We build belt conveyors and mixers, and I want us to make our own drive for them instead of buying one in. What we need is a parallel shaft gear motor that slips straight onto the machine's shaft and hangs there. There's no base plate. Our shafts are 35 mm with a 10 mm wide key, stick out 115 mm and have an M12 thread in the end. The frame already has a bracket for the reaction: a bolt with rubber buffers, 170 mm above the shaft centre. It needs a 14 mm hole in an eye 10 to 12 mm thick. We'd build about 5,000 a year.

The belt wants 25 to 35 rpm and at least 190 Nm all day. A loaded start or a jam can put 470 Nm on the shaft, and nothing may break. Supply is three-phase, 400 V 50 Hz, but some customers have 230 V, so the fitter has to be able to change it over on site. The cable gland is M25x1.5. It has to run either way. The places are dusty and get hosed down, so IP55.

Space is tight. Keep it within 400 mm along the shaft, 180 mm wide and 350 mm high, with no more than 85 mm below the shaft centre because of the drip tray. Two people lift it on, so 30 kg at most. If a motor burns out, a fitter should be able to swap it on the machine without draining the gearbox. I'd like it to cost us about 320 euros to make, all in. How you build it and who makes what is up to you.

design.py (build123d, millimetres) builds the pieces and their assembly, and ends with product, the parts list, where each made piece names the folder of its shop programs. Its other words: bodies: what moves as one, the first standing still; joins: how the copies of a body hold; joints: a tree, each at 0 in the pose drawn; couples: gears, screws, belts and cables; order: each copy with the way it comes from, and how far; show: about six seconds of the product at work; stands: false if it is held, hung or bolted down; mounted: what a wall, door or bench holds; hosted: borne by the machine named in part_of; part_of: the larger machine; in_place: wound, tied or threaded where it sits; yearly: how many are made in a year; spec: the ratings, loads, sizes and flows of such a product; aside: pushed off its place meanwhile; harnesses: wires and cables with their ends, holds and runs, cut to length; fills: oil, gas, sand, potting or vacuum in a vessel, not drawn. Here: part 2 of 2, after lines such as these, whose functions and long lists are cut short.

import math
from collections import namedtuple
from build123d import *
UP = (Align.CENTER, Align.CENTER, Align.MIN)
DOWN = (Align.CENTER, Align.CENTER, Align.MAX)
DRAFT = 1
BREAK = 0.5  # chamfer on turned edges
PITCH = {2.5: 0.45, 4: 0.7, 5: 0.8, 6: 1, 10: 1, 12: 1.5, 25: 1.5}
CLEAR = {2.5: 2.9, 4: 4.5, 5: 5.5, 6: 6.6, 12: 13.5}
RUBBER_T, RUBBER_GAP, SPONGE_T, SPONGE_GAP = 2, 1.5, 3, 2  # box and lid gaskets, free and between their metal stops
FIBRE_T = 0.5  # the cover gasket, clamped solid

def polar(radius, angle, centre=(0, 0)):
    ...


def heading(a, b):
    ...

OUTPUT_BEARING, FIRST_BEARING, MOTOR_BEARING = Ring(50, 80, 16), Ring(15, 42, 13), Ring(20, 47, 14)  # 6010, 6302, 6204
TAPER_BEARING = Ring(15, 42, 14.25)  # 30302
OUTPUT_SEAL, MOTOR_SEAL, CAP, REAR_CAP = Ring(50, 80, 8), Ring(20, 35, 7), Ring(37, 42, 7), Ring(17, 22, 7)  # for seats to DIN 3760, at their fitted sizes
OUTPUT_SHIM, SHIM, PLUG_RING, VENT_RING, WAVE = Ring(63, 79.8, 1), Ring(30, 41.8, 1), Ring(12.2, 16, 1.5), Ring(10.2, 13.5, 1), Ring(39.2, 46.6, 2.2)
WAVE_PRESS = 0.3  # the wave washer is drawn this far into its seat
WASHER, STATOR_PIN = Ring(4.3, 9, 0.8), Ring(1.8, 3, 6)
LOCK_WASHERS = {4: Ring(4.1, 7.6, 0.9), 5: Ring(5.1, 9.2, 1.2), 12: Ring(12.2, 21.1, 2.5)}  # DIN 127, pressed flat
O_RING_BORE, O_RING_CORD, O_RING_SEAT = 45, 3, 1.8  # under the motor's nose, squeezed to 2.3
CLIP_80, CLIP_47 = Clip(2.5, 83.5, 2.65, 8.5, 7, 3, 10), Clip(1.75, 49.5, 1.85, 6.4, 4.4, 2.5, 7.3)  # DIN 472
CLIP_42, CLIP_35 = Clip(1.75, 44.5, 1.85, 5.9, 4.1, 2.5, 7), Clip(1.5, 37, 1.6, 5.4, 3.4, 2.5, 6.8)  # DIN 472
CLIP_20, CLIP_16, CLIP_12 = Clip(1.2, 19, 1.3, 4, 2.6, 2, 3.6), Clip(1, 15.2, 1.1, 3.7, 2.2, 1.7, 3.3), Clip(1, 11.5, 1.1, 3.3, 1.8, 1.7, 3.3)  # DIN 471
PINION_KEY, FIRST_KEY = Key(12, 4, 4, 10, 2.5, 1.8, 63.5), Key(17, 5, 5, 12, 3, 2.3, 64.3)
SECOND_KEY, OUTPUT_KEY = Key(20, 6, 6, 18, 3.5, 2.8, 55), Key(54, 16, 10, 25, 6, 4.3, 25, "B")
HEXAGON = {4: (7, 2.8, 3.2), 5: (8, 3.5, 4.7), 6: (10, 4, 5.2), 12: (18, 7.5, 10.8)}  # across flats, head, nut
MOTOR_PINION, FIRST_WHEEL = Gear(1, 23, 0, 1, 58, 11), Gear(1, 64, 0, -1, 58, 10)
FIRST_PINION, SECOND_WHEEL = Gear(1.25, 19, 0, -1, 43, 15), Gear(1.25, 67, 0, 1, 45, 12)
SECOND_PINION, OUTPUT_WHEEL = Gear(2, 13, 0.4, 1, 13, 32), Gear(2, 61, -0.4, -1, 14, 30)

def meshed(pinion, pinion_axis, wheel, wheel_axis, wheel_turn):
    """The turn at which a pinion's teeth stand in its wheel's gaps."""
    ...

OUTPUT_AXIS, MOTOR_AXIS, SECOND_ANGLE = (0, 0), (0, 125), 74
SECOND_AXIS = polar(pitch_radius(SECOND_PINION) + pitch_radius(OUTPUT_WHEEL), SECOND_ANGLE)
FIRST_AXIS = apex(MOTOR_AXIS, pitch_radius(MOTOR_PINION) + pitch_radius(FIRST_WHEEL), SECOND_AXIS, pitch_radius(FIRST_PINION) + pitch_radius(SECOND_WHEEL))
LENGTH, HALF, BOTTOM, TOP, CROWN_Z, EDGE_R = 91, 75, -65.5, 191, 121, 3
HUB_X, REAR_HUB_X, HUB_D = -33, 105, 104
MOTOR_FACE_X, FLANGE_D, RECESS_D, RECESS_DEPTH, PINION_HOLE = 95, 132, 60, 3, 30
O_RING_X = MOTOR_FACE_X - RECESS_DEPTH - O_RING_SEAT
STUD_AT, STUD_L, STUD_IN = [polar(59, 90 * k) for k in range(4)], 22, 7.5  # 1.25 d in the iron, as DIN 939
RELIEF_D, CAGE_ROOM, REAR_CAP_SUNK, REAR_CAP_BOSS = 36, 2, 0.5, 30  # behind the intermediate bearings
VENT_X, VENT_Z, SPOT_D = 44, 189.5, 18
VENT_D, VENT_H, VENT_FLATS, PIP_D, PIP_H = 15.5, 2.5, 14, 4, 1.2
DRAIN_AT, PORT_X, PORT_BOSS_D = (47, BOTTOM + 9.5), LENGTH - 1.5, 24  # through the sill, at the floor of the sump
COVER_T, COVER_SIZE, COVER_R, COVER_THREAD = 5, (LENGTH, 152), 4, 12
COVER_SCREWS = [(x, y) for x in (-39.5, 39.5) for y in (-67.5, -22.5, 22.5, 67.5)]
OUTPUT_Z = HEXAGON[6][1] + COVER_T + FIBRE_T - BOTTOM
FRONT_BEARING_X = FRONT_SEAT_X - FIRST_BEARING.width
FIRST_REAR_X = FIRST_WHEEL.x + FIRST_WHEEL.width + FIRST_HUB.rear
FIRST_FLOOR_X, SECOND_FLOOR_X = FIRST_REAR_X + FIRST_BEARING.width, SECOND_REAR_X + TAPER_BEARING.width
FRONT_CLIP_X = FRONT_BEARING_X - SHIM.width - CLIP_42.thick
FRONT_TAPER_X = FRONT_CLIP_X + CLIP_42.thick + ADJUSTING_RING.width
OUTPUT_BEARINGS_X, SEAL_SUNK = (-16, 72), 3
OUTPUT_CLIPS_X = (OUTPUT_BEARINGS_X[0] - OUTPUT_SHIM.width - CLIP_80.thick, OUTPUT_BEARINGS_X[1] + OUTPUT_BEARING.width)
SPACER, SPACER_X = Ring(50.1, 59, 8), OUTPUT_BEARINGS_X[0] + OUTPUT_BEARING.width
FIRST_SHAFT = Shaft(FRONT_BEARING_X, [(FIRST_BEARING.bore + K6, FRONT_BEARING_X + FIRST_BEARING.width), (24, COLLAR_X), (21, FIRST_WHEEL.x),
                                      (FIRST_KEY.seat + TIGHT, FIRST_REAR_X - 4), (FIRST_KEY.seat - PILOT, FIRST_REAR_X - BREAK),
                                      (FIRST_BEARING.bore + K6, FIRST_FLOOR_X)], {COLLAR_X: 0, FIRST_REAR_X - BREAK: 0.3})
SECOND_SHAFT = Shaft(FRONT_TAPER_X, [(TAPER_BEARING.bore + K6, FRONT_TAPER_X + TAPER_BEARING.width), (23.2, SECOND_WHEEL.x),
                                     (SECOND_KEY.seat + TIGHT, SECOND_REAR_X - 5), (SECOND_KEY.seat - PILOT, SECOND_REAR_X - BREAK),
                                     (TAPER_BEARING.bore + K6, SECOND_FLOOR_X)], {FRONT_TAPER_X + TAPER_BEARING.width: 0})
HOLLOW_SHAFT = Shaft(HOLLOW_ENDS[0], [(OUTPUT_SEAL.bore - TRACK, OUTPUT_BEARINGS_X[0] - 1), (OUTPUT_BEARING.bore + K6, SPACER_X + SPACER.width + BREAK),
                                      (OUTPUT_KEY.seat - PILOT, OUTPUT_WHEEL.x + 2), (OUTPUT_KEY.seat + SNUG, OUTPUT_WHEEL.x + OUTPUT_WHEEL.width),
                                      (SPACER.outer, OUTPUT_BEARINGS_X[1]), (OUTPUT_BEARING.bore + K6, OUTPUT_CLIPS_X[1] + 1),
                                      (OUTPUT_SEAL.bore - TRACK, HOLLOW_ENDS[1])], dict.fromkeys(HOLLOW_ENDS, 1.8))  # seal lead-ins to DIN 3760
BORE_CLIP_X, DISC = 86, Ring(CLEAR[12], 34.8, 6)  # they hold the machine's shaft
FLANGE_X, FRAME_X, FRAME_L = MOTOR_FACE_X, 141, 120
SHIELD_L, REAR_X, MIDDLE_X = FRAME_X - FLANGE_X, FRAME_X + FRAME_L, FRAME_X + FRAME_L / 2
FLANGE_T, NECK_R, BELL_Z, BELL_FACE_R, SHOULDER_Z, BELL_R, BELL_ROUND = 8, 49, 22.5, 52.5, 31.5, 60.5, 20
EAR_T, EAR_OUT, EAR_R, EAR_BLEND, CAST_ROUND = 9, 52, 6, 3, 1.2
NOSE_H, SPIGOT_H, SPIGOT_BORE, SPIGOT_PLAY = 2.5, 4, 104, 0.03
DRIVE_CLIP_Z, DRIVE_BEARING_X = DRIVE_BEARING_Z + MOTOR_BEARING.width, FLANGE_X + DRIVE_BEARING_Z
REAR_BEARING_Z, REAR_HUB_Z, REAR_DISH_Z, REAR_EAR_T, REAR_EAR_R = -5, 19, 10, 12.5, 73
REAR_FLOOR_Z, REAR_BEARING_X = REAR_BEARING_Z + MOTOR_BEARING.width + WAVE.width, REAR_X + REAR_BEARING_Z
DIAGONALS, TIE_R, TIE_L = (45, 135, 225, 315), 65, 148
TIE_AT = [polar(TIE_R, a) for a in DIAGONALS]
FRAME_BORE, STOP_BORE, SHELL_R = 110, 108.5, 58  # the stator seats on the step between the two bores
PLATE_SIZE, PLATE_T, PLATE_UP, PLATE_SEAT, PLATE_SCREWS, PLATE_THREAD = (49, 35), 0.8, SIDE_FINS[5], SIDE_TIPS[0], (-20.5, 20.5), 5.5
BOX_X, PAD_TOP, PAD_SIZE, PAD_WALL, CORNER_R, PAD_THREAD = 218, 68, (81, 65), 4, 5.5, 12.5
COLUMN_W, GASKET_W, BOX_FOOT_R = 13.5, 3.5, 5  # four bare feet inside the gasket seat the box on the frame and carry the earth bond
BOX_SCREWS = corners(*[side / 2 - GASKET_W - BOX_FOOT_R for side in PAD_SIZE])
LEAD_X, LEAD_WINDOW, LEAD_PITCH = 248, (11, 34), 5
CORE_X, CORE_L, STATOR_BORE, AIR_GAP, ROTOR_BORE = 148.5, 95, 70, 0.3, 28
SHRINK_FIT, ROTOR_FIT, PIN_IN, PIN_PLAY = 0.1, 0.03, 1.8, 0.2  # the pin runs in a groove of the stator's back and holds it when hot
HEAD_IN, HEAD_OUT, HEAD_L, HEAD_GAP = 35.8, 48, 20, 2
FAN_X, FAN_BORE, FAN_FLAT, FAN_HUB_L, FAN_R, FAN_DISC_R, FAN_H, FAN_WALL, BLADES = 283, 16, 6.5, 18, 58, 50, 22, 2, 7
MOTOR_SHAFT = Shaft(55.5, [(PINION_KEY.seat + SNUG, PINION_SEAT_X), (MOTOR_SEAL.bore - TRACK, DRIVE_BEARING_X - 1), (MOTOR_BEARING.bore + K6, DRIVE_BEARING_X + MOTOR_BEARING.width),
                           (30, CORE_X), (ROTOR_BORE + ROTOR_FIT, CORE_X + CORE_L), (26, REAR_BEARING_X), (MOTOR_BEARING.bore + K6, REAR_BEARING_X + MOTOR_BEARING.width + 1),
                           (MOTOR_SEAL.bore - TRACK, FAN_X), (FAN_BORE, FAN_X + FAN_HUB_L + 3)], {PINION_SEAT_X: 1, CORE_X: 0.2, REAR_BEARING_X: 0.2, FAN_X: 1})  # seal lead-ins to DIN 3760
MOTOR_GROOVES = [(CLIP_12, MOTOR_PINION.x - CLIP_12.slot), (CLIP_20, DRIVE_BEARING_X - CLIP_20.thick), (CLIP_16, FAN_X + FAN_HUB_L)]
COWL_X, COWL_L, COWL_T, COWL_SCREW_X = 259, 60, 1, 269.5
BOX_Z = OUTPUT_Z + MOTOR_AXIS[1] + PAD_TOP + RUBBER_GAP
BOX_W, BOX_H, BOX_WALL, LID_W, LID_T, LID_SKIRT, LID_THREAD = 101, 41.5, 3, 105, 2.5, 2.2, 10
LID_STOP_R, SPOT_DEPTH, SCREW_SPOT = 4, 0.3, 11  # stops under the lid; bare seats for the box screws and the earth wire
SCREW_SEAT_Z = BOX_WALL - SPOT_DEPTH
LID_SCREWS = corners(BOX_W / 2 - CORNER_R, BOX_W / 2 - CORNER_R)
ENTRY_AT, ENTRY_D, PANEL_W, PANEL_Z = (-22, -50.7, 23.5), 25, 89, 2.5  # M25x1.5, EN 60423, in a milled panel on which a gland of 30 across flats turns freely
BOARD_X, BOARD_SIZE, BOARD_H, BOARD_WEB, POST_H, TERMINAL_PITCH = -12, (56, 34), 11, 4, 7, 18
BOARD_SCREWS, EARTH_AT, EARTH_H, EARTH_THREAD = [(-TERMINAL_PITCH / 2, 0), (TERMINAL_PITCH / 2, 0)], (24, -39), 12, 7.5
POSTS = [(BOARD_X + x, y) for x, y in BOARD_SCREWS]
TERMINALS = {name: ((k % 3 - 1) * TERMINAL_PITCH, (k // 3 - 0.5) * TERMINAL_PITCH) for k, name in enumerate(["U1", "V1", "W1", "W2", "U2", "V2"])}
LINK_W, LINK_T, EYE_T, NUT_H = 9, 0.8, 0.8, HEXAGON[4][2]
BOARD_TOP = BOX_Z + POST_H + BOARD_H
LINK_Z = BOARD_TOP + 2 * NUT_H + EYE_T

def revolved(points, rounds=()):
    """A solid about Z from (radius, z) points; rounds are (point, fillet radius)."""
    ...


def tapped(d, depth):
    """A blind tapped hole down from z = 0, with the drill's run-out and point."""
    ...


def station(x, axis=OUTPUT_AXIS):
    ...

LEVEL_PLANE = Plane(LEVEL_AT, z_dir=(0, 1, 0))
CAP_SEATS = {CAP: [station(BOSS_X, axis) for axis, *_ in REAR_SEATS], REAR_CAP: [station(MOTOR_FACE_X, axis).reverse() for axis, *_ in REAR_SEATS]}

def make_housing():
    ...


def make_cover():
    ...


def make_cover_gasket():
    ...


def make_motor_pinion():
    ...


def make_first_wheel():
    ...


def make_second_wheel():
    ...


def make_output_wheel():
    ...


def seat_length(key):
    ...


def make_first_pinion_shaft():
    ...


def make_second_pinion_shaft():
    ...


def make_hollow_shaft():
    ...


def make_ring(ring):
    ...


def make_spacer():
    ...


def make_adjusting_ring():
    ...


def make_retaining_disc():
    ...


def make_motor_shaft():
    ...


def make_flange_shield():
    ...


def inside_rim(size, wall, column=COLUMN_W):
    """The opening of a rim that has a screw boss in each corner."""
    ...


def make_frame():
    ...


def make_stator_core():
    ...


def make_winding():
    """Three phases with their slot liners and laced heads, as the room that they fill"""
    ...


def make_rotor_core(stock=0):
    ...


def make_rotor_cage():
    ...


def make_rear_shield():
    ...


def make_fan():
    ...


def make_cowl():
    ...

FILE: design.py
def terminal_box_body():
    with BuildPart() as box:
        with BuildSketch(Plane.XY.offset(BOX_H)):
            RectangleRounded(BOX_W, BOX_W, CORNER_R)
        extrude(amount=-BOX_H, taper=DRAFT)
        fillet(box.edges().group_by(Axis.Z)[0], 1.5)
        with BuildSketch(Plane.XY.offset(BOX_H)), Locations((0, -BOX_W / 2)):  # the entry's panel, with stock for milling
            Rectangle(PANEL_W, BOX_WALL)
        extrude(amount=PANEL_Z - BOX_H, taper=DRAFT)
        with Locations(*BOX_SCREWS):
            Cone(BOX_FOOT_R - 0.3, BOX_FOOT_R - 0.1, RUBBER_GAP, align=DOWN)
        with BuildSketch(Plane.XY.offset(BOX_H)):
            add(inside_rim((BOX_W, BOX_W), BOX_WALL))
        extrude(amount=BOX_WALL - BOX_H, taper=1.5 * DRAFT, mode=Mode.SUBTRACT)
        with BuildSketch(Plane.XY.offset(BOX_WALL)), Locations((ENTRY_AT[0] - 2, ENTRY_AT[1] + 4.5)):  # thicker wall for the entry's thread
            RectangleRounded(ENTRY_D + 15, 6, 2)
        extrude(amount=BOX_H - BOX_WALL - 0.5, taper=1.5 * DRAFT)
        with Locations((0, 0, BOX_WALL)), Locations(*POSTS):
            Cone(4.5, 4.2, POST_H - BOX_WALL, align=UP)
        with Locations((*EARTH_AT, BOX_WALL)):
            Cone(5, 4.5, EARTH_H + SPOT_DEPTH - BOX_WALL, align=UP)
        with Locations(*LID_SCREWS):  # the corner columns are cored out from below
            Cone(3, 2.2, BOX_H - LID_THREAD - 5, align=UP, mode=Mode.SUBTRACT)
        with BuildSketch(), Locations((LEAD_X - BOX_X, 0)):
            RectangleRounded(*LEAD_WINDOW, 3)
        extrude(amount=BOX_WALL, taper=-5, mode=Mode.SUBTRACT)
    return box.part


def make_terminal_box():
    with BuildPart() as box:
        add(terminal_box_body())
        with Locations(Plane(ENTRY_AT, z_dir=(0, -1, 0))):
            Box(2 * BOX_W, 2 * BOX_W, BOX_WALL, align=UP, mode=Mode.SUBTRACT)
            Cylinder(ENTRY_D / 2, 9, align=DOWN, mode=Mode.SUBTRACT)
        with Locations((*EARTH_AT, EARTH_H), *[(*p, SCREW_SEAT_Z) for p in BOX_SCREWS]):
            Cylinder(SCREW_SPOT / 2, 1, align=UP, mode=Mode.SUBTRACT)
        with Locations((0, 0, BOX_H)), Locations(*LID_SCREWS):
            add(tapped(4, LID_THREAD), mode=Mode.SUBTRACT)
        with Locations(*POSTS):
            Hole(2)  # M4
        with Locations((*EARTH_AT, EARTH_H)):
            add(tapped(4, EARTH_THREAD), mode=Mode.SUBTRACT)
        with Locations(*BOX_SCREWS):
            Hole(CLEAR[5] / 2)
    return box.part


def make_lid():
    with BuildPart() as lid:
        with BuildSketch(Plane.XY.offset(-LID_SKIRT)):
            RectangleRounded(LID_W, LID_W, CORNER_R + 1)
        extrude(amount=LID_SKIRT + LID_T, taper=2)
        fillet(lid.edges().group_by(Axis.Z)[-1], 1)
        with BuildSketch():
            RectangleRounded(BOX_W + 2 * BREAK, BOX_W + 2 * BREAK, CORNER_R)
        extrude(amount=-LID_SKIRT, taper=-5, mode=Mode.SUBTRACT)
        fillet(lid.edges(Select.LAST).group_by(Axis.Z)[-1], BREAK)
        with Locations(*LID_SCREWS):
            Cone(LID_STOP_R - 0.2, LID_STOP_R, SPONGE_GAP, align=DOWN)
        with Locations((0, 0, LID_T)), Locations(*LID_SCREWS):
            Cone(CLEAR[4] / 2 + 0.25, CLEAR[4] / 2, LID_T + SPONGE_GAP, align=DOWN, mode=Mode.SUBTRACT)
    return lid.part


def make_box_gasket():
    with BuildPart() as gasket:
        with BuildSketch():
            RectangleRounded(*PAD_SIZE, CORNER_R)
            RectangleRounded(*[side - 2 * GASKET_W for side in PAD_SIZE], BOX_FOOT_R, mode=Mode.SUBTRACT)
        extrude(amount=RUBBER_T)
    return gasket.part


def make_lid_gasket():
    """It passes inside the lid's four stops"""
    with BuildPart() as gasket:
        with BuildSketch():
            add(inside_rim((BOX_W, BOX_W), 0, CORNER_R + LID_STOP_R))
            add(inside_rim((BOX_W, BOX_W), GASKET_W), mode=Mode.SUBTRACT)
        extrude(amount=SPONGE_T)
    return gasket.part


def make_terminal_board():
    with BuildPart() as board:
        with BuildSketch():
            RectangleRounded(*BOARD_SIZE, 4)
        extrude(amount=BOARD_H, taper=DRAFT)
        with BuildSketch(Plane.XY.offset(BOARD_H - BOARD_WEB)), Locations(*TERMINALS.values()):  # pockets that keep the studs from turning
            RegularPolygon(HEXAGON[4][0] / 2 + 0.1, 6, major_radius=False)
        extrude(amount=BOARD_WEB - BOARD_H, taper=-DRAFT, mode=Mode.SUBTRACT)
        with Locations(*BOARD_SCREWS, *TERMINALS.values()):
            Cone(WASHER.bore / 2, CLEAR[4] / 2 + 0.1, BOARD_H, align=UP, mode=Mode.SUBTRACT)
        with Locations((0, 0, BOARD_H)), Locations(*BOARD_SCREWS):
            Cone(3.9, 4.1, BOARD_H - BOARD_WEB - 1, align=DOWN, mode=Mode.SUBTRACT)
    return board.part


def make_link():
    with BuildPart() as link:
        with BuildSketch():
            SlotCenterToCenter(TERMINAL_PITCH, LINK_W)
            with GridLocations(TERMINAL_PITCH, 0, 2, 1):
                Circle(WASHER.bore / 2, mode=Mode.SUBTRACT)
        extrude(amount=LINK_T)
    return link.part


def make_nameplate():
    with BuildPart() as plate:
        with BuildSketch():
            RectangleRounded(*PLATE_SIZE, 3)
            with Locations(*[(x, 0) for x in PLATE_SCREWS]):
                Circle(CLEAR[2.5] / 2, mode=Mode.SUBTRACT)
        extrude(amount=PLATE_T)
    return plate.part


def make_ball_bearing(size):
    """Inner ring, and outer ring with the row of balls as one hoop"""
    land, ball, track = 0.32 * (size.outer - size.bore), 0.145 * (size.outer - size.bore), (size.outer + size.bore) / 4
    with BuildPart() as inner:
        add(make_ring(size._replace(outer=size.bore + land)))
        with Locations((0, 0, size.width / 2)):
            Torus(track, ball + 0.02, mode=Mode.SUBTRACT)
    with BuildPart() as outer:
        add(make_ring(size._replace(bore=size.outer - land)))
        with Locations((0, 0, size.width / 2)):
            Torus(track, ball)
    return inner.part, outer.part


def make_taper_bearing():
    """Inner ring with its rollers as one cone, and outer ring"""
    bore, outer, width = TAPER_BEARING.bore / 2, TAPER_BEARING.outer / 2, TAPER_BEARING.width
    cone = revolved([(bore, 1.25), (11.5, 1.25), (11.5, 2.5), (17.02, 2.5), (18.54, 10.5), (14, 11.5), (14, width), (bore, width)])
    return cone, revolved([(16.6, 0), (outer, 0), (outer, 11), (18.7, 11)])


def make_seal(size):
    r, h, w = size.bore / 2, (size.outer - size.bore) / 2, size.width
    case = [(0.93, 0), (1, 0.1), (1, 0.9), (0.93, 1), (0.76, 1), (0.72, 0.95), (0.72, 0.28)]
    lips = [(0.3, 0.28), (0.25, 0.42), (0.4, 0.62), (0.36, 0.88), (0.23, 0.95), (0, 0.72), (0.2, 0.28), (0.2, 0.18), (0, 0.1), (0, 0.04), (0.22, 0)]
    return revolved([(r + a * h, b * w) for a, b in case] + [(r + a * w, b * w) for a, b in lips])


def make_o_ring():
    with BuildPart() as ring:
        Torus((O_RING_BORE + O_RING_CORD) / 2, O_RING_CORD / 2)
    return ring.part


def make_lock_washer(ring):
    with BuildPart() as body:
        add(make_ring(ring))
        Box(ring.outer, 0.3, ring.width, align=(Align.MIN, Align.CENTER, Align.MIN), mode=Mode.SUBTRACT)
    return body.part


def make_spring_pin():
    with BuildPart() as pin:
        Cylinder(STATOR_PIN.outer / 2, STATOR_PIN.width, align=DOWN)
        chamfer(pin.edges().filter_by(GeomType.CIRCLE), 0.6, 0.3)
        Hole(STATOR_PIN.bore / 2)
        Box(0.36, STATOR_PIN.outer, STATOR_PIN.width, align=(Align.CENTER, Align.MAX, Align.MAX), mode=Mode.SUBTRACT)
    return pin.part


def make_closing_cap(size):
    with BuildPart() as cap:
        Cylinder(size.outer / 2, size.width, align=UP)
        chamfer(cap.edges().filter_by(GeomType.CIRCLE), BREAK)
        with Locations((0, 0, 1.5)):
            Cylinder(size.bore / 2, size.width, align=UP, mode=Mode.SUBTRACT)
    return cap.part


def make_circlip(clip, way):
    """way is 1 on a shaft and -1 in a bore."""
    r = clip.groove / 2
    eye, spread = r + way * (clip.lug - clip.hole), clip.gap / 2 + clip.hole
    with BuildPart() as ring:
        with BuildSketch():
            for radius, y, mode in sorted([(r, 0, way < 0), (r + way * 0.8 * clip.back, way * 0.2 * clip.back, way > 0)], reverse=True):
                with Locations((0, y)):
                    Circle(radius, mode=Mode.ADD if mode else Mode.SUBTRACT)
            with Locations(*[(side * spread, -math.sqrt(eye**2 - spread**2)) for side in (-1, 1)]):
                Circle(clip.hole * 0.9)
                Circle(clip.hole / 2, mode=Mode.SUBTRACT)
            Rectangle(clip.gap, 2 * r, align=(Align.CENTER, Align.MAX), mode=Mode.SUBTRACT)
        extrude(amount=clip.thick)
    return ring.part


def make_wave_washer():
    sheet = 0.6
    wave = (WAVE.width + WAVE_PRESS - sheet) / 2
    rims = [Edge.make_spline([(*polar(d / 2, a), wave + wave * math.cos(math.radians(3 * a))) for a in range(0, 360, 10)], periodic=True) for d in WAVE[:2]]
    with BuildPart() as washer:
        extrude(Face.make_surface_from_curves(*rims), amount=sheet, dir=(0, 0, 1))
    return washer.part


def make_key(key):
    with BuildPart() as body:
        with BuildSketch():
            SlotOverall(seat_length(key), key.width)
            Rectangle(key.length, 2 * key.width, mode=Mode.INTERSECT)
        extrude(amount=key.height)
        chamfer(body.edges().filter_by(Plane.XY), 0.3)
    return body.part


def make_oil_plug():
    with BuildPart() as plug:
        add(revolved([(0, -12), (5, -12), (6, -11), (6, -2.25), (4.8, -2.25), (4.8, 0), (8.5, 0), (8.5, 2.5), (8, 3), (0, 3)]))
        with BuildSketch(Plane.XY.offset(3)):
            RegularPolygon(3, 6, major_radius=False)
        extrude(amount=-7, mode=Mode.SUBTRACT)
    return plug.part


def make_breather_plug():
    """A low round head with two spanner flats; the air leaves by the pip, whose valve is left out"""
    rim, pip = (VENT_D / 2, VENT_H), (PIP_D / 2, VENT_H + PIP_H)
    with BuildPart() as plug:
        add(revolved([(0, -8), (4.3, -8), (5, -7.3), (5, -1.5), (4.2, -1.5), (4.2, 0), (VENT_D / 2, 0), rim, (PIP_D / 2, VENT_H), pip, (0, pip[1])], [(rim, 1), (pip, 0.7)]))
        Box(2 * VENT_D, VENT_FLATS, 2 * VENT_D, mode=Mode.INTERSECT)
        with Locations((0, 0, pip[1])):
            Hole(0.5)
        Cylinder(2, 8, align=DOWN, mode=Mode.SUBTRACT)
    return plug.part


def make_entry_plug():
    with BuildPart() as plug:
        add(revolved([(0, -1), (10, -1), (10, -8), (ENTRY_D / 2, -8), (ENTRY_D / 2, 0), (14.2, 0), (14.2, 2.5), (6, 4), (0, 4)], [((14.2, 2.5), 1), ((6, 4), 40)]))
        with Locations((0, 0, 4)):
            Box(13, 1.8, 5, mode=Mode.SUBTRACT)
    return plug.part


def hexagon(across, height):
    with BuildPart() as head:
        with BuildSketch():
            RegularPolygon(across / 2, 6, major_radius=False)
        extrude(amount=height)
        Cone(across * 0.48 + height * math.sqrt(3), across * 0.48, height, align=UP, mode=Mode.INTERSECT)
    return head.part


def make_hex_screw(d, length):
    with BuildPart() as screw:
        add(hexagon(*HEXAGON[d][:2]))
        Cylinder(d / 2, length, align=DOWN)
    return screw.part


def make_nut(d):
    with BuildPart() as nut:
        add(hexagon(HEXAGON[d][0], HEXAGON[d][2]))
        Hole(d / 2)
    return nut.part


def make_cap_screw(d, length):
    with BuildPart() as screw:
        Cylinder(0.75 * d + 0.5, d, align=UP)
        Cylinder(d / 2, length, align=DOWN)
        with BuildSketch(Plane.XY.offset(d)):
            RegularPolygon((d - 1) / 2, 6, major_radius=False)
        extrude(amount=-0.55 * d, mode=Mode.SUBTRACT)
    return screw.part


def make_pan_screw(d, length):
    with BuildPart() as screw:
        Cylinder(d, 0.8 * d, align=UP)
        fillet(screw.edges().sort_by(Axis.Z)[-1], 0.45 * d)
        Cylinder(d / 2, length, align=DOWN)
        with Locations((0, 0, 0.8 * d)), PolarLocations(0, 2, angular_range=180):
            Box(d, 0.2 * d, d, mode=Mode.SUBTRACT)
    return screw.part


def make_stud(d, length):
    with BuildPart() as stud:
        Cylinder(d / 2, length, align=DOWN)
    return stud.part


def at(x, axis, turn=0, flip=False):
    """Lays a piece's Z on one of the axes at a station, toward the fan or, flipped, away from it."""
    return Pos(0, 0, OUTPUT_Z) * station(x, axis).location * Rot(Z=turn) * Rot(X=180 * flip)


def key_place(key, axis, turn):
    return at(key.x, axis, turn) * Pos(key.seat / 2 - key.in_shaft, 0) * Rot(Y=90)


def on_terminal(name, z):
    return Pos(BOX_X + BOARD_X, 0, z) * Pos(*TERMINALS[name])


OUTPUT_TURN = -90
SECOND_TURN = meshed(SECOND_PINION, SECOND_AXIS, OUTPUT_WHEEL, OUTPUT_AXIS, OUTPUT_TURN)
FIRST_TURN = meshed(FIRST_PINION, FIRST_AXIS, SECOND_WHEEL, SECOND_AXIS, SECOND_TURN)
MOTOR_TURN = meshed(MOTOR_PINION, MOTOR_AXIS, FIRST_WHEEL, FIRST_AXIS, FIRST_TURN)
MOTOR_Z, LID_Z = OUTPUT_Z + MOTOR_AXIS[1], BOX_Z + BOX_H + SPONGE_GAP

if __name__ == "__main__":
    output_inner, output_outer = make_ball_bearing(OUTPUT_BEARING)
    first_inner, first_outer = make_ball_bearing(FIRST_BEARING)
    motor_inner, motor_outer = make_ball_bearing(MOTOR_BEARING)
    taper_inner, taper_outer = make_taper_bearing()
    output_seats = [at(x, OUTPUT_AXIS) for x in OUTPUT_BEARINGS_X]
    first_seats = [at(x, FIRST_AXIS) for x in (FRONT_BEARING_X, FIRST_REAR_X)]
    taper_seats = [at(FRONT_TAPER_X, SECOND_AXIS), at(SECOND_FLOOR_X, SECOND_AXIS, flip=True)]
    motor_seats = [at(x, MOTOR_AXIS) for x in (DRIVE_BEARING_X, REAR_BEARING_X)]
    vent, ports = Pos(VENT_X, 0, OUTPUT_Z + VENT_Z), [at(PORT_X, DRAIN_AT), Pos(0, 0, OUTPUT_Z) * LEVEL_PLANE.location]
    cover = Pos(LENGTH / 2, 0, OUTPUT_Z + BOTTOM - FIBRE_T - COVER_T)
    plate = Pos(MIDDLE_X, -PLATE_SEAT, MOTOR_Z + PLATE_UP) * Rot(X=90)
    box, lid = Pos(BOX_X, 0, BOX_Z), Pos(BOX_X, 0, LID_Z)
    nut, washer = make_nut(4), make_ring(WASHER)
    locks = {d: make_lock_washer(ring) for d, ring in LOCK_WASHERS.items()}
    over = {d: Pos(0, 0, ring.width) for d, ring in LOCK_WASHERS.items()}
    cowl_seats = [at(COWL_SCREW_X, MOTOR_AXIS, a) * Pos(REAR_EAR_R + COWL_T, 0) * Rot(Y=90) for a in DIAGONALS]
    assembly = Compound(children=[
        Pos(0, 0, OUTPUT_Z) * make_housing(),  # Housing-1
        cover * make_cover(),  # Cover-1
        cover * Pos(0, 0, COVER_T) * make_cover_gasket(),  # Cover gasket-1
        *[cover * Pos(*p) * Rot(180, 0, 30) * make_hex_screw(6, 16) for p in COVER_SCREWS],  # Cover screw
        *[port * make_ring(PLUG_RING) for port in ports],  # Sealing ring
        *[port * Pos(0, 0, PLUG_RING.width) * make_oil_plug() for port in ports],  # Oil plug
        vent * make_ring(VENT_RING),  # Breather sealing ring-1
        vent * Pos(0, 0, VENT_RING.width) * make_breather_plug(),  # Breather plug-1
        at(HOLLOW_SHAFT.x, OUTPUT_AXIS, OUTPUT_TURN) * make_hollow_shaft(),  # Hollow shaft-1
        at(OUTPUT_WHEEL.x, OUTPUT_AXIS, OUTPUT_TURN) * make_output_wheel(),  # Output wheel-1
        key_place(OUTPUT_KEY, OUTPUT_AXIS, OUTPUT_TURN) * make_key(OUTPUT_KEY),  # Output key-1
        at(SPACER_X, OUTPUT_AXIS) * make_spacer(),  # Spacer-1
        *[seat * output_inner for seat in output_seats],  # Output bearing inner ring
        *[seat * output_outer for seat in output_seats],  # Output bearing outer ring
        at(OUTPUT_BEARINGS_X[0] - OUTPUT_SHIM.width, OUTPUT_AXIS) * make_ring(OUTPUT_SHIM),  # Output shim-1
        *[at(x, OUTPUT_AXIS) * make_circlip(CLIP_80, -1) for x in OUTPUT_CLIPS_X],  # Output circlip
        at(HUB_X + SEAL_SUNK, OUTPUT_AXIS) * make_seal(OUTPUT_SEAL),  # Output seal-1
        at(REAR_HUB_X - SEAL_SUNK, OUTPUT_AXIS, flip=True) * make_seal(OUTPUT_SEAL),  # Output seal-2
        at(BORE_CLIP_X, OUTPUT_AXIS) * make_circlip(CLIP_35, -1),  # Retaining circlip-1
        at(BORE_CLIP_X + CLIP_35.thick, OUTPUT_AXIS) * make_retaining_disc(),  # Retaining disc-1
        at(BORE_CLIP_X + CLIP_35.thick + DISC.width, OUTPUT_AXIS) * locks[12],  # Retaining lock washer-1
        at(BORE_CLIP_X + CLIP_35.thick + DISC.width, OUTPUT_AXIS) * over[12] * make_hex_screw(12, 35),  # Retaining screw-1
        at(SECOND_SHAFT.x, SECOND_AXIS, SECOND_TURN) * make_second_pinion_shaft(),  # Second pinion shaft-1
        at(SECOND_WHEEL.x, SECOND_AXIS, SECOND_TURN) * make_second_wheel(),  # Second wheel-1
        key_place(SECOND_KEY, SECOND_AXIS, SECOND_TURN) * make_key(SECOND_KEY),  # Second key-1
        *[seat * taper_inner for seat in taper_seats],  # Taper bearing inner ring
        *[seat * taper_outer for seat in taper_seats],  # Taper bearing outer ring
        at(FIRST_SHAFT.x, FIRST_AXIS, FIRST_TURN) * make_first_pinion_shaft(),  # First pinion shaft-1
        at(FIRST_WHEEL.x, FIRST_AXIS, FIRST_TURN) * make_first_wheel(),  # First wheel-1
        key_place(FIRST_KEY, FIRST_AXIS, FIRST_TURN) * make_key(FIRST_KEY),  # First key-1
        *[seat * first_inner for seat in first_seats],  # First bearing inner ring
        *[seat * first_outer for seat in first_seats],  # First bearing outer ring
        at(FRONT_CLIP_X + CLIP_42.thick, FIRST_AXIS) * make_ring(SHIM),  # Shim-1
        at(FRONT_CLIP_X + CLIP_42.thick, SECOND_AXIS) * make_adjusting_ring(),  # Adjusting ring-1
        *[at(FRONT_CLIP_X, axis) * make_circlip(CLIP_42, -1) for axis in (FIRST_AXIS, SECOND_AXIS)],  # Bore circlip
        *[Pos(0, 0, OUTPUT_Z) * seat.location * make_closing_cap(CAP) for seat in CAP_SEATS[CAP]],  # Closing cap
        *[Pos(0, 0, OUTPUT_Z) * seat.offset(REAR_CAP_SUNK).location * make_closing_cap(REAR_CAP) for seat in CAP_SEATS[REAR_CAP]],  # Rear cap
        at((O_RING_X + FLANGE_X - NOSE_H) / 2, MOTOR_AXIS) * make_o_ring(),  # Flange O-ring-1
        *[at(MOTOR_FACE_X - STUD_IN + STUD_L, MOTOR_AXIS) * Pos(*p) * make_stud(6, STUD_L) for p in STUD_AT],  # Flange stud
        *[at(FLANGE_X + FLANGE_T, MOTOR_AXIS) * Pos(*p) * Rot(Z=90 * k + 90) * make_nut(6) for k, p in enumerate(STUD_AT)],  # Flange nut
        at(FLANGE_X, MOTOR_AXIS) * make_flange_shield(),  # Flange shield-1
        at(FRAME_X, MOTOR_AXIS) * make_frame(),  # Frame-1
        at(REAR_X, MOTOR_AXIS) * make_rear_shield(),  # Rear shield-1
        *[at(FRAME_X - EAR_T + TIE_L, MOTOR_AXIS) * Pos(*p) * make_stud(5, TIE_L) for p in TIE_AT],  # Tie rod
        *[at(REAR_X + REAR_EAR_T, MOTOR_AXIS) * Pos(*p) * make_nut(5) for p in TIE_AT],  # Tie nut
        at(CORE_X, MOTOR_AXIS) * make_stator_core(),  # Stator core-1
        Pos(BOX_X, 0, MOTOR_Z + FRAME_BORE / 2 - PIN_IN + STATOR_PIN.width) * make_spring_pin(),  # Stator pin-1
        at(CORE_X, MOTOR_AXIS) * make_winding(),  # Winding-1
        at(CORE_X, MOTOR_AXIS) * make_rotor_core(),  # Rotor core-1
        at(CORE_X, MOTOR_AXIS) * make_rotor_cage(),  # Rotor cage-1
        at(MOTOR_SHAFT.x, MOTOR_AXIS, MOTOR_TURN) * make_motor_shaft(),  # Motor shaft-1
        at(MOTOR_PINION.x, MOTOR_AXIS, MOTOR_TURN) * make_motor_pinion(),  # Motor pinion-1
        key_place(PINION_KEY, MOTOR_AXIS, MOTOR_TURN) * make_key(PINION_KEY),  # Pinion key-1
        at(MOTOR_GROOVES[0][1], MOTOR_AXIS) * make_circlip(CLIP_12, 1),  # Pinion circlip-1
        at(MOTOR_GROOVES[1][1], MOTOR_AXIS) * make_circlip(CLIP_20, 1),  # Shaft circlip-1
        at(MOTOR_GROOVES[2][1], MOTOR_AXIS) * make_circlip(CLIP_16, 1),  # Fan circlip-1
        *[seat * motor_inner for seat in motor_seats],  # Motor bearing inner ring
        *[seat * motor_outer for seat in motor_seats],  # Motor bearing outer ring
        at(FLANGE_X + DRIVE_CLIP_Z, MOTOR_AXIS) * make_circlip(CLIP_47, -1),  # Shield circlip-1
        at(REAR_BEARING_X + MOTOR_BEARING.width, MOTOR_AXIS) * make_wave_washer(),  # Wave washer-1
        at(FLANGE_X - NOSE_H, MOTOR_AXIS) * Pos(0, 0, MOTOR_SEAL.width) * Rot(X=180) * make_seal(MOTOR_SEAL),  # Motor seal-1
        at(REAR_X + REAR_HUB_Z, MOTOR_AXIS, flip=True) * make_seal(MOTOR_SEAL),  # Motor seal-2
        at(FAN_X, MOTOR_AXIS, MOTOR_TURN) * make_fan(),  # Fan-1
        at(COWL_X, MOTOR_AXIS) * make_cowl(),  # Cowl-1
        *[seat * locks[4] for seat in cowl_seats],  # Cowl lock washer
        *[seat * over[4] * make_hex_screw(4, 6) for seat in cowl_seats],  # Cowl screw
        plate * make_nameplate(),  # Nameplate-1
        *[plate * Pos(x, 0, PLATE_T) * make_pan_screw(2.5, 5) for x in PLATE_SCREWS],  # Nameplate screw
        box * Pos(0, 0, -RUBBER_GAP) * make_box_gasket(),  # Box gasket-1
        box * make_terminal_box(),  # Terminal box-1
        *[box * Pos(*p, SCREW_SEAT_Z) * locks[5] for p in BOX_SCREWS],  # Box lock washer
        *[box * Pos(*p, SCREW_SEAT_Z) * over[5] * make_cap_screw(5, 16) for p in BOX_SCREWS],  # Box screw
        box * Pos(*ENTRY_AT) * Rot(X=90) * Rot(Z=-45) * make_entry_plug(),  # Entry plug-1
        box * Pos(BOARD_X, 0, POST_H) * make_terminal_board(),  # Terminal board-1
        *[box * Pos(*p, POST_H + BOARD_WEB + 1) * make_cap_screw(4, 12) for p in POSTS],  # Board screw
        *[on_terminal(name, BOARD_TOP - BOARD_WEB) * Rot(X=180) * make_hex_screw(4, 20) for name in TERMINALS],  # Terminal stud
        *[on_terminal(name, z) * nut for z in (BOARD_TOP, LINK_Z - NUT_H) for name in TERMINALS],  # Terminal nut
        *[on_terminal(name, LINK_Z + LINK_T * (1 if "1" in name else 3)) * nut for name in TERMINALS],  # Terminal nut
        *[on_terminal(name, LINK_Z + k * LINK_T) * Pos(TERMINAL_PITCH / 2, 0) * make_link() for k, name in enumerate(["W2", "U2", "W2"])],  # Link
        *[on_terminal(name, LINK_Z + k * LINK_T) * washer for name, k in (("U1", 0), ("V1", 0), ("W1", 0), ("V2", 0), ("W2", 1), ("V2", 2))],  # Terminal washer
        box * Pos(*EARTH_AT, EARTH_H) * washer,  # Earth washer-1
        box * Pos(*EARTH_AT, EARTH_H + WASHER.width) * locks[4],  # Earth lock washer-1
        box * Pos(*EARTH_AT, EARTH_H + WASHER.width) * over[4] * make_pan_screw(4, 8),  # Earth screw-1
        lid * Pos(0, 0, -SPONGE_GAP) * make_lid_gasket(),  # Lid gasket-1
        lid * make_lid(),  # Lid-1
        *[lid * Pos(*p, LID_T) * make_hex_screw(4, 12) for p in LID_SCREWS],  # Lid screw
    ])

PAINT, GEAR_STEEL, DIE_CAST = "#7f9bbd paint", "case-hardening steel 16MnCr5", "aluminium A380"
FRONT, REAR, ABOVE, BELOW, NEAR, FAR = (-1, 0, 0), (1, 0, 0), (0, 0, 1), (0, 0, -1), (0, -1, 0), (0, 1, 0)
MOTOR_NM, AMPS = 5, 2.05
RATIO = FIRST_WHEEL.teeth / MOTOR_PINION.teeth * SECOND_WHEEL.teeth / FIRST_PINION.teeth * OUTPUT_WHEEL.teeth / SECOND_PINION.teeth


def made(material, finish, *names, **more):
    return {name: {"folder": name.lower().replace(" ", "_"), "material": material, "finish": finish, **more} for name in names}


def bought(name, material, finish, grams, **more):
    return {"bought": name, "material": material, "finish": finish, "grams": grams, **more}


def circlip(name, grams):
    return bought(name, "spring steel", "blackened spring steel", grams, flexible=True)


def thread(d, start, end):
    return [{"male": True, "d": d, "pitch": PITCH[d], "from": [0, 0, start], "to": [0, 0, end]}]


def copies(name, last, first=1):
    return [f"{name}-{k}" for k in range(first, last + 1)]


def rings(name, k):
    return [f"{name} bearing inner ring-{k}", f"{name} bearing outer ring-{k}"]


def put(names, way=None, travel=30):
    return {"put": [names] if isinstance(names, str) else names, **({"from": way, "travel": travel} if way else {})}


def keyed(group, shaft, key, turn):
    return {"group": group, "steps": [put(shaft), put(key, (0, *polar(1, turn)))]}


def hinge(name, axis):
    return {"name": name, "type": "hinge", "on": "casing", "moves": name, "at": list(at(LENGTH / 2, axis).position), "axis": REAR}


def lead(name):
    """One winding end, from the rear head through the window to its stud."""
    x, y = TERMINALS[name]
    side, rank = math.copysign(1, y), 1 - x / TERMINAL_PITCH
    start = side * LEAD_PITCH * (rank + 0.5)
    return {"name": f"Lead {name}", "after": "Board screw-1",
            "ends": {"coil": {"on": "Winding-1", "by": "lead", "at": [LEAD_X, start, MOTOR_Z + math.sqrt(HEAD_OUT**2 - start**2)], "out": ABOVE},
                     "stud": {"on": f"Terminal stud-{list(TERMINALS).index(name) + 1}", "by": "ring M4", "at": list(on_terminal(name, BOARD_TOP + NUT_H).position),
                              "out": [*polar(1, side * (50 if rank else 0)), 0], "row": ABOVE}},
            "runs": [{"via": ["coil", 55 + 20 * rank, "stud"], "cover": "sleeve"}],
            "wires": [[name, "coil.1", "stud.1", f"0.5 mm2 {dict(U='black', V='brown', W='grey')[name[0]]} silicone", AMPS]]}


product = {
    "name": "Parallel shaft helical gear motor",
    "yearly": 5000,
    "pieces": {
        **made("cast iron", PAINT, "Housing", "Flange shield"),
        **made(DIE_CAST, PAINT, "Frame", "Rear shield", "Terminal box", "Lid"),
        **made("mild steel S235", PAINT, "Cover"),
        **made("steel DC01", PAINT, "Cowl"),
        **made("nitriding steel 31CrMoV9", "steel", "Motor pinion", "First wheel"),
        **made(GEAR_STEEL, "steel", "First pinion shaft", "Second wheel", "Second pinion shaft", "Output wheel"),
        **made("steel C45", "ground steel", "Hollow shaft", "Motor shaft"),
        **made("steel C45", "steel", "Spacer", "Adjusting ring"),
        **made("steel C45", "zinc steel", "Retaining disc"),
        **made("electrical steel M400-50A", "steel", "Stator core", "Rotor core"),
        **made("copper winding", "copper", "Winding"),
        **made("aluminium 99.7", "aluminium", "Rotor cage"),  # purer than the frame's alloy, for low resistance
        **made("PP-GF30", "black plastic", "Fan"),
        **made("BMC", "#d9d2bd plastic", "Terminal board"),
        **made("brass C260", "brass", "Link"),
        **made("aluminium 5052-H32", "black paint", "Nameplate"),
        **made("aramid paper", "aramid paper", "Cover gasket"),
        **made("rubber NBR", "black rubber", "Box gasket"),
        **made("foam", "black rubber", "Lid gasket"),  # closed-cell EPDM sponge
        **{f"{name} bearing {ring} ring": bought(f"deep groove ball bearing {number}, {size.bore} x {size.outer} x {size.width}", "bearing steel 100Cr6", "ground steel", grams)
           for name, number, size, masses in (("Output", "6010", OUTPUT_BEARING, (90, 170)), ("First", "6302", FIRST_BEARING, (24, 58)), ("Motor", "6204 sealed", MOTOR_BEARING, (33, 74)))
           for ring, grams in zip(("inner", "outer"), masses)},
        **{f"Taper bearing {ring} ring": bought("taper roller bearing 30302, 15 x 42 x 14.25", "bearing steel 100Cr6", "ground steel", grams) for ring, grams in (("inner", 62), ("outer", 33))},
        **{f"{name} key": bought(f"parallel key DIN6885 {k.form} {k.width} x {k.height} x {k.length}, steel C45", "steel C45", "bright steel", round(k.width * k.height * k.length * 0.007))
           for name, k in (("Pinion", PINION_KEY), ("First", FIRST_KEY), ("Second", SECOND_KEY), ("Output", OUTPUT_KEY))},
        "Output seal": bought("rotary shaft seal 50 x 80 x 8, type AS, nbr", "rubber", "black rubber", 48),
        "Motor seal": bought("rotary shaft seal 20 x 35 x 7, type AS, nbr", "rubber", "black rubber", 10),
        "Closing cap": bought("end cap seal 42 x 7, nbr on steel", "rubber", PAINT, 15),
        "Rear cap": bought("end cap seal 22 x 7, nbr on steel", "rubber", "black rubber", 5),
        "Output circlip": circlip("bore circlip DIN 472 80 x 2.5, groove 83.5 x 2.65", 24),
        "Bore circlip": circlip("bore circlip DIN 472 42 x 1.75, groove 44.5 x 1.85", 5.4),
        "Shield circlip": circlip("bore circlip DIN 472 47 x 1.75, groove 49.5 x 1.85", 6.5),
        "Retaining circlip": circlip("bore circlip DIN 472 35 x 1.5, groove 37 x 1.6", 3.3),
        "Shaft circlip": circlip("shaft circlip DIN 471 20 x 1.2, groove 19 x 1.3", 1.3),
        "Fan circlip": circlip("shaft circlip DIN 471 16 x 1, groove 15.2 x 1.1", 0.8),
        "Pinion circlip": circlip("shaft circlip DIN 471 12 x 1, groove 11.5 x 1.1", 0.5),
        "Output shim": bought("shim ring 63 x 80 x 1, steel, DIN 988", "steel", "steel", 15),
        "Shim": bought("shim ring 30 x 42 x 1, steel, DIN 988", "steel", "steel", 5),  # each shim is a pack picked for 0 to 0.1 of end play
        "Wave washer": bought("wave spring washer for bearing 6204, 46.6 x 39.2 x 0.6, 90 N", "spring steel", "bright steel", 2.3, flexible=True),
        "Sealing ring": bought("flat sealing ring DIN 7603 12 x 16 x 1.5, copper, for M12", "copper, annealed", "copper", 1.1),
        "Oil plug": bought("screw plug DIN908 M12x1.5, steel, hexagon socket 6", "mild steel S235", PAINT, 13, threads=thread(12, -2.25, -12)),
        "Breather sealing ring": bought("flat sealing ring DIN 7603 10 x 13.5 x 1, copper, for M10", "copper, annealed", "copper", 0.5),
        "Breather plug": bought("breather screw plug M10x1 with valve, steel, 14 across flats", "mild steel S235", PAINT, 8, threads=thread(10, -1.5, -8)),
        "Entry plug": bought("slotted blanking plug M25x1.5 with sealing lip, polyamide, IP68", "PA6", PAINT, 4, threads=thread(25, 0, -8)),
        **{f"{name} lock washer": bought(f"spring lock washer M{d}, DIN 127 B, " + " x ".join(map(str, LOCK_WASHERS[d])), "zinc steel", "zinc steel", grams)
           for name, d, grams in (("Earth", 4, 0.2), ("Cowl", 4, 0.2), ("Box", 5, 0.4), ("Retaining", 12, 3.8))},
        "Stator pin": bought("slotted spring pin ISO 8752 3 x 6, heavy duty, 6.32 kN", "spring steel", "blackened spring steel", 0.2),
        "Flange O-ring": {"bought": f"ORING {O_RING_BORE}x{O_RING_CORD}", "material": "rubber NBR"},
        "Cover screw": {"bought": "ISO4017 M6x16", "finish": PAINT},
        "Flange stud": {"bought": "ROD M6x22", "finish": PAINT},
        "Flange nut": {"bought": "ISO4032 M6", "finish": PAINT},
        "Tie rod": {"bought": "ROD M5x148", "finish": PAINT},

        "Tie nut": {"bought": "ISO4032 M5"},
        "Cowl screw": {"bought": "ISO4017 M4x6", "finish": PAINT},
        "Lid screw": {"bought": "ISO4017 M4x12", "finish": PAINT},
        "Retaining screw": {"bought": "ISO4017 M12x35", "hosted": True},  # loose with its disc and lock washer until it is set in the machine's shaft
        "Nameplate screw": {"bought": "ISO7045 M2.5x5", "material": "stainless steel 304", "finish": "stainless steel"},
        "Box screw": {"bought": "ISO4762 M5x16"},
        "Board screw": {"bought": "ISO4762 M4x12"},
        "Terminal stud": {"bought": "ISO4017 M4x20", "material": "brass", "finish": "brass"},
        "Terminal nut": {"bought": "ISO4032 M4", "material": "brass", "finish": "brass"},
        "Terminal washer": {"bought": "ISO7089 M4", "material": "brass", "finish": "brass"},
        "Earth screw": {"bought": "ISO7045 M4x8"},
        "Earth washer": {"bought": "ISO7089 M4"},
    },
    "bodies": {
        "casing": ["Housing-1"],
        "rotor": ["Motor shaft-1", "Rotor core-1", "Motor pinion-1", "Pinion key-1", "Pinion circlip-1", "Shaft circlip-1", "Fan-1", "Fan circlip-1",
                  "Rotor cage-1", *copies("Motor bearing inner ring", 2)],
        "first": ["First pinion shaft-1", "First wheel-1", "First key-1", *copies("First bearing inner ring", 2)],
        "second": ["Second pinion shaft-1", "Second wheel-1", "Second key-1", *copies("Taper bearing inner ring", 2)],
        "output": ["Hollow shaft-1", "Output wheel-1", "Output key-1", "Spacer-1", "Retaining circlip-1", "Retaining disc-1", "Retaining lock washer-1", "Retaining screw-1",
                   *copies("Output bearing inner ring", 2)],
    },
    "joins": [
        *[[piece, seat, "press"] for seat, pieces in {
            "Housing-1": [*copies("Output seal", 2), *copies("Closing cap", 2), *copies("Rear cap", 2)],
            "Hollow shaft-1": ["Output wheel-1", *copies("Output bearing inner ring", 2)],
            "Second pinion shaft-1": ["Second wheel-1", *copies("Taper bearing inner ring", 2)],
            "First pinion shaft-1": ["First wheel-1", *copies("First bearing inner ring", 2)],
            "Motor shaft-1": ["Motor pinion-1", "Rotor core-1", "Fan-1", *copies("Motor bearing inner ring", 2)],
            "Frame-1": ["Stator pin-1"], "Flange shield-1": ["Motor seal-1"], "Rear shield-1": ["Motor seal-2"]}.items() for piece in pieces],
        ["Stator core-1", "Frame-1", "press"],  # the frame is shrunk on hot
        ["Rotor cage-1", "Rotor core-1", "overmould"],
        ["Winding-1", "Stator core-1", "glue"],  # wedged in its slots and impregnated with varnish
        *[[screw, seat, "glue"] for seat, screws in {  # thread locker
            "Housing-1": [*copies("Cover screw", 8), *copies("Flange stud", 4)], "Flange shield-1": copies("Tie rod", 4),
            "Terminal box-1": copies("Board screw", 2), "Frame-1": copies("Nameplate screw", 2)}.items() for screw in screws],
        *[[f"{nut}-{k}", f"{stud}-{k}", "glue"] for nut, stud in (("Flange nut", "Flange stud"), ("Tie nut", "Tie rod")) for k in range(1, 5)],  # thread locker
    ],
    "joints": [hinge("rotor", MOTOR_AXIS), hinge("first", FIRST_AXIS), hinge("second", SECOND_AXIS), hinge("output", OUTPUT_AXIS)],
    "couples": [
        {"follows": "first", "drive": "rotor", "ratio": -MOTOR_PINION.teeth / FIRST_WHEEL.teeth, "between": ["First wheel-1", "Motor pinion-1"]},
        {"follows": "second", "drive": "first", "ratio": -FIRST_PINION.teeth / SECOND_WHEEL.teeth, "between": ["Second wheel-1", "First pinion shaft-1"]},
        {"follows": "output", "drive": "second", "ratio": -SECOND_PINION.teeth / OUTPUT_WHEEL.teeth, "between": ["Output wheel-1", "Second pinion shaft-1"]},
    ],
    "harnesses": [lead(name) for name in TERMINALS],  # the leads come with the winding and pass the windows as frame and box go on
    "order": [
        put("Housing-1"),
        put(rings("First", 2), FRONT, 120), put(rings("Taper", 2), FRONT, 120),
        {"group": "pinned frame", "steps": [put("Frame-1"), put("Stator pin-1", ABOVE)]},
        {"group": "stator", "steps": [put("Stator core-1"), {"put": ["Winding-1"], "in_place": "wound"},  # coils are wound on a former and pulled in
                                      put("@pinned frame", FRONT, 140)]},
        {"group": "cage rotor", "steps": [put("Rotor core-1"), put("Rotor cage-1", REAR, 120), put("Motor shaft-1", FRONT, 160)]},  # the cage enters as melt
        {"group": "board", "steps": [put("Terminal board-1"), put(copies("Terminal stud", 6), BELOW), put(copies("Terminal nut", 6), ABOVE)]},
        {"group": "motor", "steps": [
            put("Flange shield-1"), put(rings("Motor", 1), REAR, 50), put("Shield circlip-1", REAR), put("@cage rotor", REAR, 100),
            put("Shaft circlip-1", FRONT, 60), put("Motor seal-1", FRONT, 60),
            put("Pinion key-1", (0, *polar(1, MOTOR_TURN))), put("Motor pinion-1", FRONT), put("Pinion circlip-1", FRONT),
            put(rings("Motor", 2), REAR, 60), put("@stator", REAR, 180), put("Wave washer-1", REAR, 50), put("Rear shield-1", REAR, 60),
            put(copies("Tie rod", 4), REAR, 150), put(copies("Tie nut", 4), REAR),
            put("Motor seal-2", REAR, 40), put("Fan-1", REAR), put("Fan circlip-1", REAR), put("Cowl-1", REAR, 60),
            *[put(f"Cowl {name}-{k}", (0, *polar(1, a)), 10) for k, a in enumerate(DIAGONALS, 1) for name in ("lock washer", "screw")]]},
        {"put": ["First wheel-1"], "path": [[-3, 0, 0], [0, 0, -68], [0, 17, -20], [0, 0, -130]]},
        keyed("first shaft", "First pinion shaft-1", "First key-1", FIRST_TURN), put("@first shaft", FRONT, 120),  # pressed against a sleeve under the rear inner ring, as is the second
        {"put": ["Output wheel-1"], "path": [[0, 0, -5], [10, 0, 0], [0, 0, -150]]},
        {"put": ["Second wheel-1"], "path": [[0, *polar(2.8, heading(FIRST_AXIS, SECOND_AXIS))], [0, -5, -25], [0, 0, -180]]},
        keyed("second shaft", "Second pinion shaft-1", "Second key-1", SECOND_TURN),
        {**put("@second shaft", FRONT, 120), "aside": {"Output wheel-1": [0, *polar(-5, SECOND_ANGLE)]}},
        put(rings("First", 1), FRONT, 50), put(rings("Taper", 1), FRONT, 50),
        put(["Shim-1", "Adjusting ring-1"], FRONT), put(copies("Bore circlip", 2), FRONT), put(copies("Closing cap", 2), FRONT), put(copies("Rear cap", 2), REAR),
        keyed("output shaft", "Hollow shaft-1", "Output key-1", OUTPUT_TURN), put("@output shaft", REAR, 150),
        put("Spacer-1", FRONT, 50), put(rings("Output", 1), FRONT, 50), put(rings("Output", 2), REAR, 50),
        put("Output shim-1", FRONT), put("Output circlip-1", FRONT), put("Output circlip-2", REAR), put("Output seal-1", FRONT), put("Output seal-2", REAR),
        put("Cover gasket-1", BELOW), put("Cover-1", BELOW), put(copies("Cover screw", 8), BELOW),
        put("Sealing ring-1", REAR), put("Oil plug-1", REAR), put("Sealing ring-2", FAR), put("Oil plug-2", FAR),
        put(copies("Flange stud", 4), REAR), put("Flange O-ring-1", REAR),
        put("@motor", REAR, 60),  # the free rotor turns by 13 degrees as its helical pinion slides into mesh
        *[{"put": [f"Flange nut-{k}"], "path": [[7, 0, 0], [0, *polar(60, way)]]} for k, way in enumerate((0, 90, 180, 0), 1)],
        put("Box gasket-1", ABOVE), put("Terminal box-1", ABOVE), put(copies("Box lock washer", 4), ABOVE, 50), put(copies("Box screw", 4), ABOVE, 60),
        put("@board", ABOVE, 50), put(copies("Board screw", 2), ABOVE, 50), put("Earth washer-1", ABOVE, 50), put("Earth lock washer-1", ABOVE, 50), put("Earth screw-1", ABOVE, 50),
        put(copies("Terminal nut", 12, 7), ABOVE), put(["Link-1", *copies("Terminal washer", 4)], ABOVE),
        put(["Link-2", "Terminal washer-5"], ABOVE), put(["Link-3", "Terminal washer-6"], ABOVE), put(copies("Terminal nut", 18, 13), ABOVE),
        put("Entry plug-1", NEAR), put("Lid gasket-1", ABOVE), put("Lid-1", ABOVE), put(copies("Lid screw", 4), ABOVE),
        put("Breather sealing ring-1", ABOVE), put("Breather plug-1", ABOVE), put("Nameplate-1", NEAR), put(copies("Nameplate screw", 2), NEAR),
        put("Retaining circlip-1", REAR), put("Retaining disc-1", REAR), put("Retaining lock washer-1", REAR), put("Retaining screw-1", REAR, 60),
    ],
    "show": [{"move": {"rotor": round(180 * RATIO, -1) + 10}, "seconds": 6, "steady": True}],
    "fills": [{"in": "Housing-1", "of": "mineral oil", "litres": 0.95}],
    "stands": False,
    "mounted": ["Housing-1"],  # the machine's shaft carries it by the hollow shaft, and only the lug is bolted
    "part_of": "conveyor",
    "spec": {"volts": 400, "watts": 750, "ip": 55, "size": [353, 157, 318], "grams": 26000,  # linked in star, watts at the shaft; fuses and overload relay belong to the installation
             "mates": [["Hollow shaft-1", "keyed hub 35"], ["Terminal box-1", "M25x1.5"]],
             "work": [{"drive": "rotor", "by": "motor", "out": "output", "travel": round(360 / RATIO, 1), "newtons": 215000, "rated": 1000 * MOTOR_NM}],
             "loads": [{"joint": "output", "newton_metres": 470}]},  # the rating of the gearbox size, which this motor reaches only in starting or stalling
}
